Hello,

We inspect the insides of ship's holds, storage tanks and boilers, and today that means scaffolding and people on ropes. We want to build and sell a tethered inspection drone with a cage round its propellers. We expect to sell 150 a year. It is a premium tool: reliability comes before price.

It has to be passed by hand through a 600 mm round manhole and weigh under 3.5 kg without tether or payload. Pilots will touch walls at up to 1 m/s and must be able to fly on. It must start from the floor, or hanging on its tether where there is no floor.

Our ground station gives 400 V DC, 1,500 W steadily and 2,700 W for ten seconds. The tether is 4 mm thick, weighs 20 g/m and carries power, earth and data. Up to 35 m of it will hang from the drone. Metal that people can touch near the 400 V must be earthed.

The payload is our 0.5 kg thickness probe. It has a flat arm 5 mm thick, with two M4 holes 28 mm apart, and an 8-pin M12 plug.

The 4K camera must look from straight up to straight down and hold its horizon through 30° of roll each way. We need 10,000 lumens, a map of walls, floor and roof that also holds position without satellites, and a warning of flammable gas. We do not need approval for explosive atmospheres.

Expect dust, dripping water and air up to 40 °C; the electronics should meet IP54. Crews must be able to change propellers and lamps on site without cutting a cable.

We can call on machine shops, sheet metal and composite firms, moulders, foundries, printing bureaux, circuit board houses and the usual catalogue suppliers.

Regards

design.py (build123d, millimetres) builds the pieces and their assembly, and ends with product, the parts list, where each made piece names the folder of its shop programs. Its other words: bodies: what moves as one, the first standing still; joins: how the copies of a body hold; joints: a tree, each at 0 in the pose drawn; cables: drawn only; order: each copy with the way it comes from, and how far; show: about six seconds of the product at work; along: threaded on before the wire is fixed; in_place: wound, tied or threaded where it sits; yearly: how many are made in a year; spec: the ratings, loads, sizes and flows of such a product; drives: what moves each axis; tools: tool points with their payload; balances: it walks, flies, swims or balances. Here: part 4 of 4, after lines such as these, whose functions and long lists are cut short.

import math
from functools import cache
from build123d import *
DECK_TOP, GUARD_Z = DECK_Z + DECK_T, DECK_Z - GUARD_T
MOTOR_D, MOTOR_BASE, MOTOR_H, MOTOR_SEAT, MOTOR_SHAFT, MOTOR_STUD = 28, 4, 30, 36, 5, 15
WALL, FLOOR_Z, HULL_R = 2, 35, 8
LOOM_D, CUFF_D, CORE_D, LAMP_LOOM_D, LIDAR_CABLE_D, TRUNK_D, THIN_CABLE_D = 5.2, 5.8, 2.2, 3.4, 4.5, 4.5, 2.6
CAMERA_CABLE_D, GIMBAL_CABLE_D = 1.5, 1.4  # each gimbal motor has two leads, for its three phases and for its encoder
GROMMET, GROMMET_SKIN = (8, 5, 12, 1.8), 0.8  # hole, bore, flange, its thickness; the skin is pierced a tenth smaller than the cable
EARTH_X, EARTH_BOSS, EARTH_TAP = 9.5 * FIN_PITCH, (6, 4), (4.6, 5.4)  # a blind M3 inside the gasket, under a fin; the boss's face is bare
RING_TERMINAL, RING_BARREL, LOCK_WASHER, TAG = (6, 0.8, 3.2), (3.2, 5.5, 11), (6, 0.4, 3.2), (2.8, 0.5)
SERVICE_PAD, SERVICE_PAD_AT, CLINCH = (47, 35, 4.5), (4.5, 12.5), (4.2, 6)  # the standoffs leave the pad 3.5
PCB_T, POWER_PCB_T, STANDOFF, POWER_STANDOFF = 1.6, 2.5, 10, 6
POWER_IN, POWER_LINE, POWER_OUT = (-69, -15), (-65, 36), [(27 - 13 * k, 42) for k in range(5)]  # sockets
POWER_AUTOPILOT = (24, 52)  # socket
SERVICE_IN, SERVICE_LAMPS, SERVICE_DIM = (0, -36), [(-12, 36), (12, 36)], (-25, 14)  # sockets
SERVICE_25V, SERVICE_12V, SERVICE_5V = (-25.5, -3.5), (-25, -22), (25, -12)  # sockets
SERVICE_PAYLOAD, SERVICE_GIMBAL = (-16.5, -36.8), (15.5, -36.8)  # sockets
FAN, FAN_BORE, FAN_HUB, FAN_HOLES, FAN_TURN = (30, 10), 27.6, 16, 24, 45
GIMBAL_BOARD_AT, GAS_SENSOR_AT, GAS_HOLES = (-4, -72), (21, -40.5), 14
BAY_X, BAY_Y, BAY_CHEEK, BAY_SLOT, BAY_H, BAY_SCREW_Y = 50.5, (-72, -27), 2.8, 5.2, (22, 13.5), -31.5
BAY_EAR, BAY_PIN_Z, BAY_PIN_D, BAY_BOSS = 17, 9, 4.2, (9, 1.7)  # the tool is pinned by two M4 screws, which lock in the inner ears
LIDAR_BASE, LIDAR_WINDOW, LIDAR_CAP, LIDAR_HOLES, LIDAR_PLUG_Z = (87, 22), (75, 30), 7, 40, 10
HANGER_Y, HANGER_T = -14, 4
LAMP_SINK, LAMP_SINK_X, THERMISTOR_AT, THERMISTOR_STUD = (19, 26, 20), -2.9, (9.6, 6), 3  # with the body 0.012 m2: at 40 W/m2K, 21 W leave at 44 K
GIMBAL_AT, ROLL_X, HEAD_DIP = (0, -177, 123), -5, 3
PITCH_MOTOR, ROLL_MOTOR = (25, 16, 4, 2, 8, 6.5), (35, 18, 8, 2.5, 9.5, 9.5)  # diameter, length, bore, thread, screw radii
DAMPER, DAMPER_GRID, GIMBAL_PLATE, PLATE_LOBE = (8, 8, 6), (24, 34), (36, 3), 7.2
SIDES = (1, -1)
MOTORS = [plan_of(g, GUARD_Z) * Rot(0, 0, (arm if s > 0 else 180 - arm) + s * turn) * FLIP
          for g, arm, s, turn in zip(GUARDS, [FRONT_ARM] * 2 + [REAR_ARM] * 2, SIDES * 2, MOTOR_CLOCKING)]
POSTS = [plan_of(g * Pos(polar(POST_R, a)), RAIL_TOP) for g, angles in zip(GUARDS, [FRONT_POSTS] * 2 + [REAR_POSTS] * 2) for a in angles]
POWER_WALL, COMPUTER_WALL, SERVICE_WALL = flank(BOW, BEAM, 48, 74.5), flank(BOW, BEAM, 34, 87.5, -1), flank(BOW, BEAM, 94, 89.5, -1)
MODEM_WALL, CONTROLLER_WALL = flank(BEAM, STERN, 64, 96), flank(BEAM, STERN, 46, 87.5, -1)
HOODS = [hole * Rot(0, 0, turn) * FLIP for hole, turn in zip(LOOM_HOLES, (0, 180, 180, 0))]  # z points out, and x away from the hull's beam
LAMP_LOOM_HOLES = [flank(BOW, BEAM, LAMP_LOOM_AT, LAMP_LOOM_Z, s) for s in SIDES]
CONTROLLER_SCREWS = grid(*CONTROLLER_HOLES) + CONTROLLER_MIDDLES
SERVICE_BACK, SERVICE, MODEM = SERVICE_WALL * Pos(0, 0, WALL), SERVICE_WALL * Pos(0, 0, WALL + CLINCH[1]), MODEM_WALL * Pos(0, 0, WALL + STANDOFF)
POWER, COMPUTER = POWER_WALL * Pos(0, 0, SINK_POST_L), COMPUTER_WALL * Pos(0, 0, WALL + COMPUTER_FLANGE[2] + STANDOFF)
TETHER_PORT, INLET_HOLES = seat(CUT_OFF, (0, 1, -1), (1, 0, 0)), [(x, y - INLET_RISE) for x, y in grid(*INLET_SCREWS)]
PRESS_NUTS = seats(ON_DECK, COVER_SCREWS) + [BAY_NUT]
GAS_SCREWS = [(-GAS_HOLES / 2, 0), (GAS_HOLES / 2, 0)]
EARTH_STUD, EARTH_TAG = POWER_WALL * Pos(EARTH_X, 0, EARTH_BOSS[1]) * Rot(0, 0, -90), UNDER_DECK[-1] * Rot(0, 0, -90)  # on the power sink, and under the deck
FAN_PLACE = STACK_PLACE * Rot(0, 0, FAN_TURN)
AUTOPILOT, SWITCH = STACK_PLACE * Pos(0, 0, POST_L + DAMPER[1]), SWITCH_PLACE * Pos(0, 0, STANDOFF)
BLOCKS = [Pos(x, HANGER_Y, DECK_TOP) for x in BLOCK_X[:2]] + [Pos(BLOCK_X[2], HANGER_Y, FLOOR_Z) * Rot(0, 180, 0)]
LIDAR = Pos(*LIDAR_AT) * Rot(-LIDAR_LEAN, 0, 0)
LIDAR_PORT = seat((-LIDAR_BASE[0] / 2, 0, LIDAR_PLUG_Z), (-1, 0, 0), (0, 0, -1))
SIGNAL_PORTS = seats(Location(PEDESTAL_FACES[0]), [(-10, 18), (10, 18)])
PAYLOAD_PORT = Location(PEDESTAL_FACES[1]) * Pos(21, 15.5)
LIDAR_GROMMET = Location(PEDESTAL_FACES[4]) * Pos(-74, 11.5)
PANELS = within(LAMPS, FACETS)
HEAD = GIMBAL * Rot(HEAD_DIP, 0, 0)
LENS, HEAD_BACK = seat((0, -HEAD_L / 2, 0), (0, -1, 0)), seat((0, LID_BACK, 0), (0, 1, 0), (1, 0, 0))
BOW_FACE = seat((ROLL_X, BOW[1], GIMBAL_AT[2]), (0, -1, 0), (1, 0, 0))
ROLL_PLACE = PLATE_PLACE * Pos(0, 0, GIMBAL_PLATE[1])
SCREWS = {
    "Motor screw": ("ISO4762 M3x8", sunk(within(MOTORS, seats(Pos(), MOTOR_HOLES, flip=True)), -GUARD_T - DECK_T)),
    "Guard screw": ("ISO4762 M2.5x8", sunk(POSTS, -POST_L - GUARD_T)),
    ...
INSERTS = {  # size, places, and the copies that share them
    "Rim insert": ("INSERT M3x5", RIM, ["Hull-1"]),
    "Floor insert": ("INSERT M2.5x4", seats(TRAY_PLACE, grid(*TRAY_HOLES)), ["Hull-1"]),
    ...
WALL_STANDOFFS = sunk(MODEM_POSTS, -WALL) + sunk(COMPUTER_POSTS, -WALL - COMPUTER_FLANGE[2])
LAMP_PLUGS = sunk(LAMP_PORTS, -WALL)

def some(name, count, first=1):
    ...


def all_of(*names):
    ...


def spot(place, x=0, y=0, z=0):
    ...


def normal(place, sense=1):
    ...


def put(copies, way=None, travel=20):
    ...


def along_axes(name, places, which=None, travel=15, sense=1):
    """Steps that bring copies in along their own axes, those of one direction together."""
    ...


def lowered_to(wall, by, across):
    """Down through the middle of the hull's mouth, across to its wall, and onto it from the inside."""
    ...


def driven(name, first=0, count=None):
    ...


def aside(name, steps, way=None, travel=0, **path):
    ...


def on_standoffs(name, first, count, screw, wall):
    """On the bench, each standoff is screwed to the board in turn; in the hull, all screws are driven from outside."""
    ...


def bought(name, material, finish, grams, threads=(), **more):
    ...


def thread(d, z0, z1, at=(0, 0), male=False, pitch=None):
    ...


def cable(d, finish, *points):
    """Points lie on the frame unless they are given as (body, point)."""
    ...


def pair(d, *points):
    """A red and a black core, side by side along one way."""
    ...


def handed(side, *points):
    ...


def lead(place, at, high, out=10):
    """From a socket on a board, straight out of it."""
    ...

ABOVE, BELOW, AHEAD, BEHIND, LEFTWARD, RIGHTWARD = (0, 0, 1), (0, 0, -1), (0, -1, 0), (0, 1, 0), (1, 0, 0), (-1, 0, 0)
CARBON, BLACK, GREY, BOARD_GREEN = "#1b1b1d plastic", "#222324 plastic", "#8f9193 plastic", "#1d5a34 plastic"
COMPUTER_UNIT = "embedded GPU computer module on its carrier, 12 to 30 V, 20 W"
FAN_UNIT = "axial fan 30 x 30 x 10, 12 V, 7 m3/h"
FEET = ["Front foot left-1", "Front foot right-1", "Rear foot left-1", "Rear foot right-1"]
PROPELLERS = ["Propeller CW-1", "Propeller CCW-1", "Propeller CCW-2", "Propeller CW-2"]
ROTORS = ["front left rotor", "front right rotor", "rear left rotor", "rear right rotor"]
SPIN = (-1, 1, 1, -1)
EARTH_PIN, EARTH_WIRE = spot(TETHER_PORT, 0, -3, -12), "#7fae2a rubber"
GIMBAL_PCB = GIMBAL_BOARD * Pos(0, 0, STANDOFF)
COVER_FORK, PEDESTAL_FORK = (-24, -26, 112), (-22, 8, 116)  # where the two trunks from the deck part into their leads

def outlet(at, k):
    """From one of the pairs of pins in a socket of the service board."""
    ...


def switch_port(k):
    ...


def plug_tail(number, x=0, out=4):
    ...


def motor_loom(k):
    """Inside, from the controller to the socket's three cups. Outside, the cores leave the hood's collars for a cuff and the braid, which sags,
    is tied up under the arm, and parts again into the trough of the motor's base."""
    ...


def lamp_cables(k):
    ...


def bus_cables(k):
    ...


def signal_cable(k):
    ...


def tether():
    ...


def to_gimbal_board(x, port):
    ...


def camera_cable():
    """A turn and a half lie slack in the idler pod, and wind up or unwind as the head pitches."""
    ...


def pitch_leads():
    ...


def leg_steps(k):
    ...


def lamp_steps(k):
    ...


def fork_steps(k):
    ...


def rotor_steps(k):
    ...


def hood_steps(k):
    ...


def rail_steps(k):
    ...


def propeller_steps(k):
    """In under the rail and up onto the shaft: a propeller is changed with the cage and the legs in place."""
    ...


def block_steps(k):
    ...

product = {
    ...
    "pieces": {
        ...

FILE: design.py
        "Tether plug": bought("screw-locking tether cable plug, 2 poles and earth, 500 V 10 A, IP67", "PA6", "black plastic", 22,
                              [thread(18, 3.5, 10.5, pitch=1)]),
        "Signal socket": bought("sealed M8 panel socket, 4 pins, 30 V 3 A", "brass", "nickel", 6.3, [thread(10, -12, 0, male=True, pitch=0.75)]),
        "Signal socket nut": bought("panel nut M10 x 0.75", "brass", "nickel", 1, [thread(10, 0, 2.5, pitch=0.75)]),
        "Payload socket": bought("sealed M12 panel socket, 8 pins, 30 V 2 A a pin", "brass", "nickel", 21, [thread(16, -15, 0, male=True, pitch=1.5)]),
        "Payload socket nut": bought("panel nut M16 x 1.5", "brass", "nickel", 2.8, [thread(16, 0, 3, pitch=1.5)]),
        "Carabiner": bought("oval carabiner clip 46 x 3.5 with sprung gate", "stainless steel 316", "stainless steel", 8),
        "Converter": bought("isolated bus converter module 16:1, 400 V to 25 V, 1500 W, with thermal shutdown", "epoxy and copper", "black plastic", 41),
        "Converter pad": bought("self-adhesive insulating gap pad 61 x 25 x 1.5, soft, 6 W/mK", "silicone", "grey rubber", 6),
        "Service pad": bought("self-adhesive insulating gap pad 47 x 35 x 4.5, very soft, 3 W/mK", "silicone", "grey rubber", 19),
        "Sink washer": bought("rubber washer 4.5 x 8 x 3, 70 Shore A", "rubber EPDM", "black rubber", 0.12),
        "Clinch standoff": {"bought": f"STANDOFF M2.5x{CLINCH[1]}"},
        "Computer carrier": bought(COMPUTER_UNIT, "FR4", BOARD_GREEN, 62),
        "Computer module": bought(COMPUTER_UNIT, "FR4", BOARD_GREEN, 30),
        "Computer pad": bought("self-adhesive thermal pad 28 x 28 x 1", "silicone", "grey rubber", 2),
        "Modem": bought("power-line modem board with coupling transformer, 12 V 3 W", "FR4", BOARD_GREEN, 48),
        "Ethernet switch": bought("Ethernet switch board 44 x 44, 5 ports, 12 V 2 W", "FR4", BOARD_GREEN, 17),
        "Motor controller": bought("brushless speed controller on a heat spreader, 34 V 45 A, with settable current limits", "FR4 and aluminium", "#20304a plastic", 14),
        "Fan frame": bought(FAN_UNIT, "PBT-GF30", "black plastic", 5.2),
        "Fan rotor": bought(FAN_UNIT, "PBT-GF30", "dark grey plastic", 3.6),
        "Lamp sink": bought("finned heat sink 19 x 26 x 20", "aluminium", "black anodised", 9.5),
        "Thermistor": bought("screw-in NTC thermistor 10 k, M3 x 3, on leads", "brass", "nickel", 0.7, [thread(3, -THERMISTOR_STUD, 0, male=True)]),
        "Lock washer": bought("serrated lock washer M3, DIN 6798 A", "stainless steel 304", "stainless steel", 0.06),
        "Earth washer": bought("serrated lock washer M2.5, DIN 6798 A", "stainless steel 304", "stainless steel", 0.05),
        "Earth terminal": bought("bare crimp ring terminal M3, DIN 46234, for 1 mm2", "copper", "tinned", 0.6),
        "Earth tag": bought("earth tab M2.5, blade 2.8 x 0.5 for a push-on receptacle, bent up 45 deg", "brass", "tinned", 0.16),
        "Flight controller": bought("flight controller board with inertial sensors, 2 W, with two diode-coupled supplies, 7 to 36 V and 5 V", "FR4", "#20304a plastic", 12),
        "Gimbal controller": bought("two-axis gimbal controller board with video pass-through and its own regulators, 14 to 30 V, 25 W", "FR4", BOARD_GREEN, 10),
        "Gas sensor": bought("flammable gas sensor module, sealed to IP54, 5 V 0.1 W", "PA6", "black plastic", 14, [thread(2.5, 0, 4.5, p) for p in GAS_SCREWS]),
        "Standoff": bought(f"hexagon standoff M2.5 x {STANDOFF}, female-female, brass", "brass", "brass", 1.5, [thread(2.5, 0, STANDOFF)]),
        "Short standoff": bought(f"hexagon standoff M2.5 x {POWER_STANDOFF}, female-female, brass", "brass", "brass", 0.9, [thread(2.5, 0, POWER_STANDOFF)]),
        **{name: bought(f"{kind} buffer mount 8 x 8, {rate} N/mm, steel stud and tapped hole M2.5", "silicone on steel", "black rubber", 1.2,
                        [thread(2.5, -DAMPER[2], 0, male=True), thread(2.5, DAMPER[1], DAMPER[1] - 4)])
           for name, kind, rate in (("Damper", "silicone", 20), ("Gel damper", "silicone gel", 0.5))},  # the flight controller floats at 60 Hz, the rotors turn at 270
        "Press nut": bought("broaching nut M3 with knurled shank, for laminate, hole 4.2", "steel", "zinc steel", 0.3, [thread(3, -1.5, 1.5)]),
        "Lidar grommet": bought(f"push-in membrane grommet, hole {GROMMET[0]}, bore {GROMMET[1]}, panel {WALL}", "rubber", "black rubber", 0.5, flexible=True),
        "Motor socket": bought("keyed connector MR60, shrouded half, 3 poles, 30 A, 60 A peak", "PA6 and brass", "yellow plastic", 4.5),
        "Motor plug": bought("keyed connector MR60, nosed half, 3 poles, 30 A, 60 A peak", "PA6 and brass", "yellow plastic", 4),
        "Lamp socket": bought("keyed panel socket, 8 poles, 3 A, IP67", "PA6", "black plastic", 1.5),
        "Lamp plug": bought("keyed latching plug, 8 poles, 3 A, IP67", "PA6", "black plastic", 1.3),
        "Deck socket": bought("keyed feed-through coupler, 26 poles, 3 A, IP67", "PA6", "black plastic", 4),
        "Deck plug": bought("keyed latching plug, 26 poles, 3 A, IP67", "PA6", "black plastic", 3),
        **{name: bought("silicone sealant, run in round the leads", "silicone", "black rubber", 0.05) for name in ("Web seal", "Arm seal")},
        "Trunnion liner": bought("silicone tube 8 x 6, cut to length", "silicone", "black rubber", 0.28),
        **{name: bought("cable tie 2.5 x 100, nylon", "PA6", "black plastic", 0.2, flexible=True) for name in ("Cable tie", "Cross tie", "Arm tie", "Lidar tie")},
        # Every screw but the earth's goes in with a threadlocker that plastics bear, those through the hull's walls also on sealant; neither is listed.
        # The power sink's four get their sealant round the heads once they are tight, so that their washers bite on clean metal
        **{name: {"bought": entry[0], "finish": "stainless steel" if name in ("Lamp cover screw", "Earth screw", "Sink screw") else "blackened steel"}
           for name, entry in SCREWS.items()},
        "Polyamide screw": bought("polyamide cap screw M2.5 x 5", "PA6", "black plastic", 0.07, [thread(2.5, -5, 0, male=True)]),
        **{name: {"bought": entry[0]} for name, entry in INSERTS.items()},
    },
    "bodies": {
        "frame": ["Hull-1"],
        **{rotor: [f"Motor bell-{k + 1}", PROPELLERS[k], f"Propeller nut-{k + 1}"] for k, rotor in enumerate(ROTORS)},
        "yoke": ["Yoke-1", "Roll rotor-1", "Motor pod-1", "Pod cap-1", "Pitch stator-1", "Bearing outer ring-1", "Idler ring-1",
                 *all_of("Roll rotor screw", "Lap screw", "Pitch stator screw", "Cap screw", "Lap insert", "Cap insert")],
        "head": ["Camera head-1", "Head lid-1", "Pitch rotor-1", "Trunnion-1", "Trunnion liner-1", "Bearing inner ring-1", "Lens ring-1", "Lens window-1",
                 "Camera-1", "Head sensor-1", "Head sink-1",
                 *all_of("Pitch rotor screw", "Camera screw", "Lid screw", "Head sink screw", "Lid insert")],
        "turret": ["Lidar turret-1"],
    },
    "joins": [
        *[[f"{name}-{k + 1}", hosts[k * len(hosts) // len(places)], "press"] for name, (_, places, hosts) in INSERTS.items() for k in range(len(places))],
        *[[nut, "Deck-1", "press"] for nut in some("Press nut", len(PRESS_NUTS))],
        *[[f"{kind} rod-{k + 1}", end, "glue"] for k, shoe in enumerate(FEET) for kind in ("End", "Side") for end in (shoe, f"{kind} socket-{k + 1}")],
        *[[converter, "Power board-1", "solder"] for converter in some("Converter", 2)],
        *[[f"Converter pad-{k}", f"Converter-{k}", "glue"] for k in (1, 2)],
        *[[standoff, "Service plate-1", "press"] for standoff in some("Clinch standoff", 4)], ["Service pad-1", "Service plate-1", "glue"],
        *[[tie, f"Front guard-{k % 2 + 1}", "tie"] for k, tie in enumerate(some("Cable tie", 4) + some("Cross tie", 2))],
        *[[tie, "Deck-1", "tie"] for tie in some("Arm tie", 4)],
        *[[f"Motor {half}-{k + 1}", host, "glue"] for k in range(4) for half, host in (("socket", "Hull-1"), ("plug", f"Motor hood-{k + 1}"))],
        *[[f"Emitter-{k + 1}", f"LED board-{k + 1}", "solder"] for k in range(len(PANELS))],
        *[[f"Lamp socket-{k}", "Hull-1", "glue"] for k in (1, 2)], *[[f"Deck socket-{k}", "Deck-1", "glue"] for k in (1, 2)],
        *[[f"{kind} plug-{k + 1}", f"{kind} socket-{k % sockets + 1}", "press"] for kind, plugs, sockets in (("Lamp", 2, 2), ("Deck", 4, 2)) for k in range(plugs)],
        ["Computer pad-1", "Computer module-1", "glue"], ["Computer pad-1", "Computer sink-1", "glue"], ["Head sensor-1", "Camera-1", "glue"],
        *[[copy, f"Lamp body-{k}", "glue"] for k in (1, 2) for copy in (f"Lamp sink-{k}", f"Web seal-{k}", *some("Arm seal", 2, 2 * k - 1))],
        ["Bearing inner ring-1", "Trunnion-1", "glue"], ["Trunnion-1", "Camera head-1", "glue"],
        ["Trunnion liner-1", "Trunnion-1", "press"], ["Bearing outer ring-1", "Idler ring-1", "press"],
        ["Lens ring-1", "Camera head-1", "glue"], ["Lens window-1", "Lens ring-1", "glue"],
        ["Tether grip-1", "Carabiner-1", "linked"],
    ],
    "joints": [
        *[{"name": rotor, "type": "hinge", "on": "frame", "moves": rotor, "at": spot(place, z=MOTOR_H / 2), "axis": [0, 0, 1]}
          for rotor, place in zip(ROTORS, MOTORS)],
        {"name": "gimbal roll", "type": "hinge", "on": "frame", "moves": "yoke", "at": spot(ROLL_PLACE, z=ROLL_MOTOR[1] / 2), "axis": [0, 1, 0],
         "range": [-30, 30]},
        {"name": "gimbal pitch", "type": "hinge", "on": "yoke", "moves": "head", "at": list(GIMBAL_AT), "axis": [1, 0, 0],
         "range": [-90 - HEAD_DIP, 90 - HEAD_DIP]},
        {"name": "lidar scan", "type": "hinge", "on": "frame", "moves": "turret", "at": spot(LIDAR, z=LIDAR_BASE[1]), "axis": normal(LIDAR)},
    ],
    "drives": [
        *[{"joint": rotor, "by": [f"Motor base-{k + 1}", f"Motor bell-{k + 1}"], "rated": 0.14, "peak": 0.21, "speed": 120000, "brake": False}
          for k, rotor in enumerate(ROTORS)],
        {"joint": "gimbal roll", "by": ["Roll stator-1", "Roll rotor-1"], "rated": 0.05, "peak": 0.1, "speed": 100, "brake": False},
        {"joint": "gimbal pitch", "by": ["Pitch stator-1", "Pitch rotor-1"], "rated": 0.025, "peak": 0.05, "speed": 100, "brake": False},
        {"joint": "lidar scan", "by": ["Lidar base-1", "Lidar turret-1"], "rated": 0.01, "peak": 0.02, "speed": 7200, "brake": False},
    ],
    "tools": [{"on": "Payload bay-1", "at": [BAY_X + BAY_CHEEK + BAY_SLOT / 2, sum(BAY_Y) / 2, DECK_TOP + BAY_PIN_Z], "payload_kg": 0.5}],
    "balances": True,
    # Rails. 400 V, 3.5 A (6.3 A in bursts): ground station, tether, socket, power board, with a 5 A fuse for each converter; stop button, contactor and
    # insulation monitor are in the station and cut it. Earth: from the socket to the power board, to the power sink's own screw and, against static, the deck.
    # 25 V, 120 A: two converters. It gives 54 A (1350 W) at the rotors' rating and 97 A in bursts: four motor controllers, and 9 A for the rest.
    # A controller steps the bus down. Rated, 0.14 N m at 16,000 rpm: 235 W at the shaft, 17 A in the winding, 11.5 A from the bus (XT30: 15 A, 30 A peak).
    # Peak, 0.21 N m at 20,000 rpm: 440 W at the shaft, 25 A in the winding, and the 22 A from the bus to which each controller is held.
    # 25 V, 1 A fuse on the power board: the flight controller alone, which has the 5 V rail as a second supply.
    # 25 V, 8.7 A, 15 A fuse: service board. Its own fuses open first: 7 A for the lamps (3.4 A), 3 A for computer and lidar (1.7 A), 3 A for the payload
    # socket (2 A, on two pins each way), 2 A for the gimbal controller (1 A). 12 V, 3 A, which stays inside the hull: modem, Ethernet switch and fan,
    # 0.5 A in all, each on its own pair of pins. 5 V, 2 A: flight controller and gas sensor.
    # Rotor motors: one motor controller each, by an MR60 in the hull's wall and a braided loom; the controllers take their signal from the flight controller.
    # Roll motor, and by the yoke's grooves and the hollow roll shaft the pitch motor and the camera with the head sensor: each has one plug on the gimbal controller.
    # The camera's plug, 4 x 2.5, and the pitch motor's pass trunnion, yoke and shaft lengthwise.
    # Front deck socket: the gimbal controller's 25 V, orders and video, and the gas sensor. Rear one: lidar, payload socket, and the computer's two signal sockets.
    # Ethernet: computer, modem, lidar and payload socket, on four of five ports. Both trunks and the earth lead let the deck rise 100 to be unplugged.
    # Six LEDs: six 2.15 A drivers on the service board, by two wall sockets and eight-core cables. The flight controller sets each current steadily, and
    # without it they are dark; the other two cores bring each lamp's thermistor, which itself shuts that lamp's drivers off at 90 C.
    "cables": [
        tether(),
        cable(3.6, "orange rubber", spot(TETHER_PORT, z=-12), spot(TETHER_PORT, z=-24), (20, 42, 72), (48, 12, 66),
              *lead(POWER, POWER_IN, POWER_PCB_T + 11, 8)[::-1]),
        cable(1.8, EARTH_WIRE, EARTH_PIN, spot(TETHER_PORT, 3, -3, -19), (16, 52, 54), (30, 42, 49), (38, 24, 41), (38, -50, 40.5),
              *[spot(POWER_WALL, EARTH_X, y, z) for y, z in ((-34, 16), (-34, 9), (-28, 5.7), (-20, 5.7))], spot(EARTH_STUD, RING_BARREL[2] - 1, 0, RING_BARREL[0] / 2 + 0.1)),
        cable(1.4, EARTH_WIRE, EARTH_PIN, spot(TETHER_PORT, -1, -3, -19), (4, 44, 72), (26, 40, 96), (42, 24, 118), (46, 10, 110), (38, 0, 104), (29, -8, 116), spot(EARTH_TAG, 20, 0, 17),
              spot(EARTH_TAG, 8.6, 0, 5.5)),
        *pair(1.8, *lead(POWER, POWER_LINE, POWER_PCB_T + 11, 8), *lead(MODEM, (-14, 21), PCB_T + 9, 12)[::-1]),
        *[core for k in range(4) for core in bus_cables(k)],

        *[part for k in range(4) for part in motor_loom(k)],
        *[signal_cable(k) for k in range(4)],
        *lamp_cables(0), *lamp_cables(1),
        *pair(2, *lead(POWER, POWER_OUT[4], POWER_PCB_T + 9), (30, -28, 96), (-10, -38, 76), (-42, -24, 66), *lead(SERVICE, SERVICE_IN, PCB_T + 9, 8)[::-1]),
        *pair(1.2, *lead(POWER, POWER_AUTOPILOT, POWER_PCB_T + 7), (20, -30, 124), *lead(AUTOPILOT, (16, -4), PCB_T + 4, 8)[::-1]),
        cable(THIN_CABLE_D, "white rubber", *lead(SERVICE, SERVICE_DIM, PCB_T + 4), (-36, -16, 116), (-24, -3, 123), *lead(AUTOPILOT, (-16, 0), PCB_T + 4, 9)[::-1]),
        *pair(1.4, *outlet(SERVICE_25V, 0.4), (-36, -36, 70), *lead(COMPUTER, (0, -33), PCB_T + 6, 8)[::-1]),
        *pair(1, *outlet(SERVICE_12V, 0), (-32, -4, 68), *[spot(FAN_PLACE, -8, FAN[0] / 2 + y, z) for y, z in ((5, 11), (0, 8.5))]),
        *pair(1.4, *outlet(SERVICE_12V, 1), (-20, -42, 76), (2, -56, 80), *switch_port(5)),
        *pair(1.4, *outlet(SERVICE_12V, 2), (-20, -24, 76), (20, -22, 74), (34, 10, 70), *lead(MODEM, (0, -28), PCB_T + 6, 8)[::-1]),
        *pair(1.2, *lead(SERVICE, SERVICE_5V, PCB_T + 4), (-44, -4, 96), (-22, -16, 118), *lead(AUTOPILOT, (-5, -16), PCB_T + 4, 8)[::-1]),
        cable(1.6, "white rubber", *lead(AUTOPILOT, (5, -16), PCB_T + 4, 8), (-2, -36, 122), *lead(COMPUTER, (12, 33), PCB_T + 6)[::-1]),
        cable(3, "blue rubber", *lead(COMPUTER, (-12, 33), PCB_T + 6), (-4, -66, 102), *switch_port(3)),
        cable(3, "blue rubber", *lead(MODEM, (10, 24), PCB_T + 6), (30, -6, 112), (16, -26, 92), *switch_port(2)),

        # Under the deck: two slack trunks and their leads
        cable(TRUNK_D, "black fabric", *plug_tail(2), (-6, -42, 118), (14, -40, 114), (32, -24, 117), (26, -2, 122), (2, 0, 124), (-16, -12, 120), COVER_FORK),
        *pair(1.4, *lead(SERVICE, SERVICE_GIMBAL, PCB_T + 7, 8), (-52, -10, 66), (-36, -22, 92), COVER_FORK),
        cable(THIN_CABLE_D, "white rubber", *lead(AUTOPILOT, (-16, -6), PCB_T + 4, 7), (-19, -9, 121), (-22, -19, 119), COVER_FORK),
        cable(THIN_CABLE_D, "black rubber", *lead(COMPUTER, (0, 33), PCB_T + 6), (-18, -44, 112), COVER_FORK),
        cable(TRUNK_D, "black fabric", *plug_tail(3), (8, 52, 118), (26, 38, 114), (32, 16, 124), (16, 8, 134), (-6, 12, 130), PEDESTAL_FORK),
        *pair(1.4, *outlet(SERVICE_25V, 1.6), (-34, -14, 100), PEDESTAL_FORK),
        *pair(1.6, *lead(SERVICE, SERVICE_PAYLOAD, PCB_T + 17.6, 4), (-38, -18, 66), (-33, -2, 100), PEDESTAL_FORK),
        *[cable(THIN_CABLE_D, "blue rubber", PEDESTAL_FORK, (-28, -6, 108), (-20 + 6 * k, -24, 92), *switch_port(k)) for k in (0, 1)],
        cable(THIN_CABLE_D, "white rubber", *lead(COMPUTER, (-6, 33), PCB_T + 6), (-12, -50, 108), (-28, -12, 112), PEDESTAL_FORK),

        # Over the deck
        cable(3, "black rubber", *plug_tail(0, out=3), (-12, -45, 175), (-7, -53, 176), *lead(GIMBAL_PCB, (0, 15), PCB_T + 4.5, 2)[::-1]),
        cable(1.6, "white rubber", *plug_tail(0, 7, 3), (-1, -40, 169), (GAS_SENSOR_AT[0] - 10, GAS_SENSOR_AT[1], 168)),
        cable(LIDAR_CABLE_D, "black rubber", spot(LIDAR * LIDAR_PORT, 22, 0, 33), (-71, 98, 177), (-62, 81, 168), *[spot(LIDAR_GROMMET, z=z) for z in (6, 0, -7)],
              (-20, 82, 166), (2, 90, 168), (20, 84, 177), (17, 68, 185), (2, 58, 181), *plug_tail(1, -5, 9)[::-1]),
        *[cable(THIN_CABLE_D, "black rubber", spot(port, z=-tail), spot(port, z=-tail - 4), *handed(side, (16, 55, 161), (16, 70, 161), (12, 80, 171)), (x + 2 * side, 73, 181),
                (x, 60, 178), *plug_tail(1, x, 8)[::-1])
          for port, tail, x, side in zip([*SIGNAL_PORTS, PAYLOAD_PORT], (12, 12, 15), (0, 4, 8), (-1, 1, 1))],
        camera_cable(), *pitch_leads(),
        *pair(GIMBAL_CABLE_D, spot(ROLL_PLACE, 0, ROLL_MOTOR[0] / 2, 3), *[spot(BOW_FACE, 0, y, z) for y, z in ((27, 13), (35.5, 6), (38, -4))],
              *to_gimbal_board(0, (15, -4))),
    ],
    "order": [
        put("Hull-1"), *driven("Rim insert"), *driven("Floor insert"), *driven("Fork insert"), *driven("Bow insert"), *driven("Hood insert"),
        {"put": ["Tether socket-1"], "path": [[round(-14 * v, 3) for v in normal(TETHER_PORT)], [0, -20, 0], [0, 0, 125]]}, *driven("Polyamide screw", 6, 4),
        *[step for k in range(4) for step in fork_steps(k)], *block_steps(2),
        # The grip comes potted on the tether, and the carabiner is clipped to it and to the eye by its gate before each flight
        *aside("tether link", [put("Carabiner-1"), {"put": ["Tether grip-1"], "along": "Carabiner-1"}], BELOW, 40),
        *aside("eye", [put("Tether eye-1"), *driven("Eye insert")], BELOW, 40), *driven("Eye screw"),
        # The earth lead is screwed to the sink on the bench, and goes in through the open window before the board covers it
        put("Power gasket-1", normal(POWER_WALL, -1)),
        *aside("power sink", [put("Power sink-1"), put("Earth terminal-1", normal(POWER_WALL)), put("Lock washer-1", normal(POWER_WALL)), *driven("Earth screw")],
               normal(POWER_WALL, -1), 20),
        *aside("power", [put("Power board-1"), put(some("Converter", 2), normal(POWER_WALL, -1)), put(some("Converter pad", 2), normal(POWER_WALL, -1)),
                         *on_standoffs("Sink post", 0, 4, 0, POWER_WALL), *on_standoffs("Short standoff", 0, 2, 4, POWER_WALL),
                         put(some("Sink washer", 4), normal(POWER_WALL, -1))], path=lowered_to(POWER_WALL, 12, (-17, 7))),
        put(some("Earth washer", 4), normal(POWER_WALL, -1)), *driven("Sink screw"), *driven("Polyamide screw", 0, 2),
        *aside("controllers", [put("Controller sink-1"), put("Controller gasket-1", normal(CONTROLLER_WALL, -1)),
                               *[step for k in range(4) for step in (put(f"Motor controller-{k + 1}", normal(CONTROLLER_WALL)), *driven("Controller screw", 2 * k, 2))],
                               *aside("service plate", [put("Service plate-1"), put(some("Clinch standoff", 4), normal(SERVICE_WALL, -1))], normal(CONTROLLER_WALL), 20),
                               *driven("Plate screw"), put("Service pad-1", normal(SERVICE_WALL)), put("Service board-1", normal(SERVICE_WALL), 8), *driven("Service screw")],
               path=lowered_to(CONTROLLER_WALL, 20, (30, -8))), *driven("Wall screw", 4, len(CONTROLLER_SCREWS)), *driven("Wall screw", 0, 4),
        *aside("modem", [put("Modem-1"), *on_standoffs("Standoff", 0, 4, 6, MODEM_WALL)], path=lowered_to(MODEM_WALL, 4, (-20, -20))), *driven("Polyamide screw", 2, 4),
        *aside("computer", [put(["Computer carrier-1", "Computer module-1"]), *on_standoffs("Standoff", 4, 4, 10, COMPUTER_WALL),
                            *[put(f"Computer {part}-1", normal(COMPUTER_WALL, -1)) for part in ("pad", "sink", "gasket")]],
               path=lowered_to(COMPUTER_WALL, 26, (18, 36))),
        put("Fin guard-1", normal(COMPUTER_WALL, -1)), *driven("Fin guard screw"),
        *aside("tray", [put("Tray-1"), put(["Fan frame-1", "Fan rotor-1"], ABOVE), *driven("Fan screw"),
                        *[step for k in range(4) for step in (put(f"Post-{len(POSTS) + k + 1}", ABOVE), *driven("Stack screw", k, 1),
                                                              put(f"Standoff-{len(WALL_STANDOFFS) + k + 5}", ABOVE), *driven("Undertray screw", k, 1))],
                        put("Ethernet switch-1", ABOVE), *driven("Top board screw", 8, 4),
                        put(some("Gel damper", 4), ABOVE), put("Flight controller-1", ABOVE), *driven("Top board screw", 0, 4)], ABOVE, 130),
        *driven("Tray screw"), *along_axes("Motor socket", HOODS, travel=30),
        *[{"put": [f"Lamp socket-{k + 1}"], "path": lowered_to(wall, 8, (-10 * s, 8))} for k, (wall, s) in enumerate(zip(LAMP_LOOM_HOLES, SIDES))],
        put(some("Damper", 4), AHEAD),
        *aside("roll drive", [put("Gimbal plate-1"), put(["Roll stator-1", "Roll rotor-1"], AHEAD), *driven("Roll stator screw")], AHEAD, 30), *driven("Damper screw"),
        put("Nose block-1", AHEAD, 40), *driven("Nose screw"),
        *aside("yoke", [put("Yoke-1"), *driven("Lap insert"), *driven("Cap insert"), put("Idler ring-1", RIGHTWARD)], AHEAD, 30), *driven("Roll rotor screw"),
        *aside("head", [put("Camera head-1"), *driven("Lid insert"), put("Trunnion-1", RIGHTWARD, 55), put("Trunnion liner-1", LEFTWARD),
                        put(["Bearing outer ring-1", "Bearing inner ring-1"], LEFTWARD),
                        put("Lens ring-1", normal(HEAD * LENS)), put("Lens window-1", normal(HEAD * LENS)),
                        *aside("camera", [put("Head lid-1"), put(["Pitch stator-1", "Pitch rotor-1"], RIGHTWARD), *driven("Pitch rotor screw"),
                                          put("Camera-1", LEFTWARD), *driven("Camera screw"), put("Head sensor-1", normal(HEAD * LENS, -1))], RIGHTWARD, 45),
                        *driven("Lid screw"), put("Head sink-1", normal(HEAD * HEAD_BACK)), *driven("Head sink screw")],
               turn={"at": list(GIMBAL_AT), "axis": [1, 0, 0], "angle": 85}, path=[[-9, 0, 0], [0, -75, 0]]),
        put("Motor pod-1", RIGHTWARD, 25), *driven("Lap screw"), *driven("Pitch stator screw"), put("Pod cap-1", LEFTWARD), *driven("Cap screw"),
        put("Deck gasket-1", ABOVE),
        # The trunks and the earth lead are plugged in while the deck is held over the hull
        *aside("deck", [put("Deck-1"), put(some("Press nut", len(PRESS_NUTS)), BELOW), put(some("Deck socket", 2), BELOW), *block_steps(0), *block_steps(1),
                        *[step for k in range(4) for step in (put(f"Standoff-{len(WALL_STANDOFFS) + k + 1}", ABOVE), *driven("Underdeck screw", k, 1))],
                        put("Gas sensor-1", ABOVE), *driven("Underdeck screw", 4, 1), put("Earth tag-1", BELOW), *driven("Underdeck screw", 5, 1),
                        put("Gimbal controller-1", ABOVE), *driven("Top board screw", 4, 4), *[step for k in range(4) for step in rotor_steps(k)],
                        put(some("Deck plug", 2, 3), BELOW)], ABOVE, 100),
        *driven("Deck screw"), *lamp_steps(0), *lamp_steps(1), *[step for k in range(4) for step in hood_steps(k)], *along_axes("Lamp plug", LAMP_PLUGS, travel=8),
        {"put": some("Arm tie", 4) + some("Cable tie", 4) + some("Cross tie", 2), "in_place": "tied"},
        *[step for k in range(4) for step in rail_steps(k)], *[step for k in range(4) for step in leg_steps(k)],
        put("Hanger-1", RIGHTWARD, 380), *[step for k in range(len(BLOCKS)) for step in driven("Hanger screw", 2 * k, 2)], put(some("Deck plug", 2), ABOVE),
        put("Top cover-1", ABOVE, 40), *driven("Cover screw"),
        *aside("bay", [put("Payload bay-1"), *driven("Bay insert")], ABOVE, 40), *driven("Bay screw"), *driven("Through screw", 0, 1),
        *aside("lidar", [put("Lidar pedestal-1"), *driven("Tail insert"), *driven("Horn insert"), put("Lidar grommet-1", normal(LIDAR_GROMMET)),
                         put([f"Lidar {part}-1" for part in ("base", "window", "cap", "turret")], normal(LIDAR)), *driven("Lidar screw"),
                         *along_axes("Signal socket", SIGNAL_PORTS), *along_axes("Signal socket nut", SIGNAL_PORTS, travel=11, sense=-1),
                         put("Payload socket-1", normal(PAYLOAD_PORT)), put("Payload socket nut-1", normal(PAYLOAD_PORT, -1), 14),
                         put(["Lidar plug ring-1", "Lidar plug-1"], RIGHTWARD), {"put": ["Lidar tie-1"], "in_place": "tied"}], ABOVE, 60),
        *driven("Through screw", 1, 2), *driven("Tail screw"),
        put("Lidar horn-1", LEFTWARD, 40), *driven("Horn screw", 0, 2), put("Lidar horn-2", RIGHTWARD, 40), *driven("Horn screw", 2, 2),
        *[step for k in range(4) for step in propeller_steps(k)], put("Tether plug-1", normal(TETHER_PORT)),
    ],
    "show": [
        {"light": True, "seconds": 0.4},
        *[{"move": {**{rotor: sense * 1440 * (k + 1) for rotor, sense in zip(ROTORS, SPIN)}, "lidar scan": 720 * (k + 1), "gimbal pitch": pitch,
                    "gimbal roll": roll}, "seconds": 1.2, "steady": True}
          for k, (pitch, roll) in enumerate(((-90, 0), (0, 25), (85, 0), (0, -25), (0, 0)))],
    ],
    # IP54 is the rating of the hull, with the flight electronics, and of the gas sensor; the gimbal controller under the vented top cover is only lacquered
    "spec": {"size": [479, 448, 262], "grams": 3000, "volts": 400, "watts": 1500, "ip": 54,
             "loads": [*[{"on": f"Motor base-{k + 1}", "newtons": 17, "way": [0, 0, 1]} for k in (0, 2)],
                       {"on": "Tether eye-1", "newtons": 41, "way": [0, 0, -1]},
                       {"on": "Hanger-1", "newtons": 41, "way": [0, 0, 1], "at": [0, HANGER_Y - HANGER_T / 2, 218]}]},
}
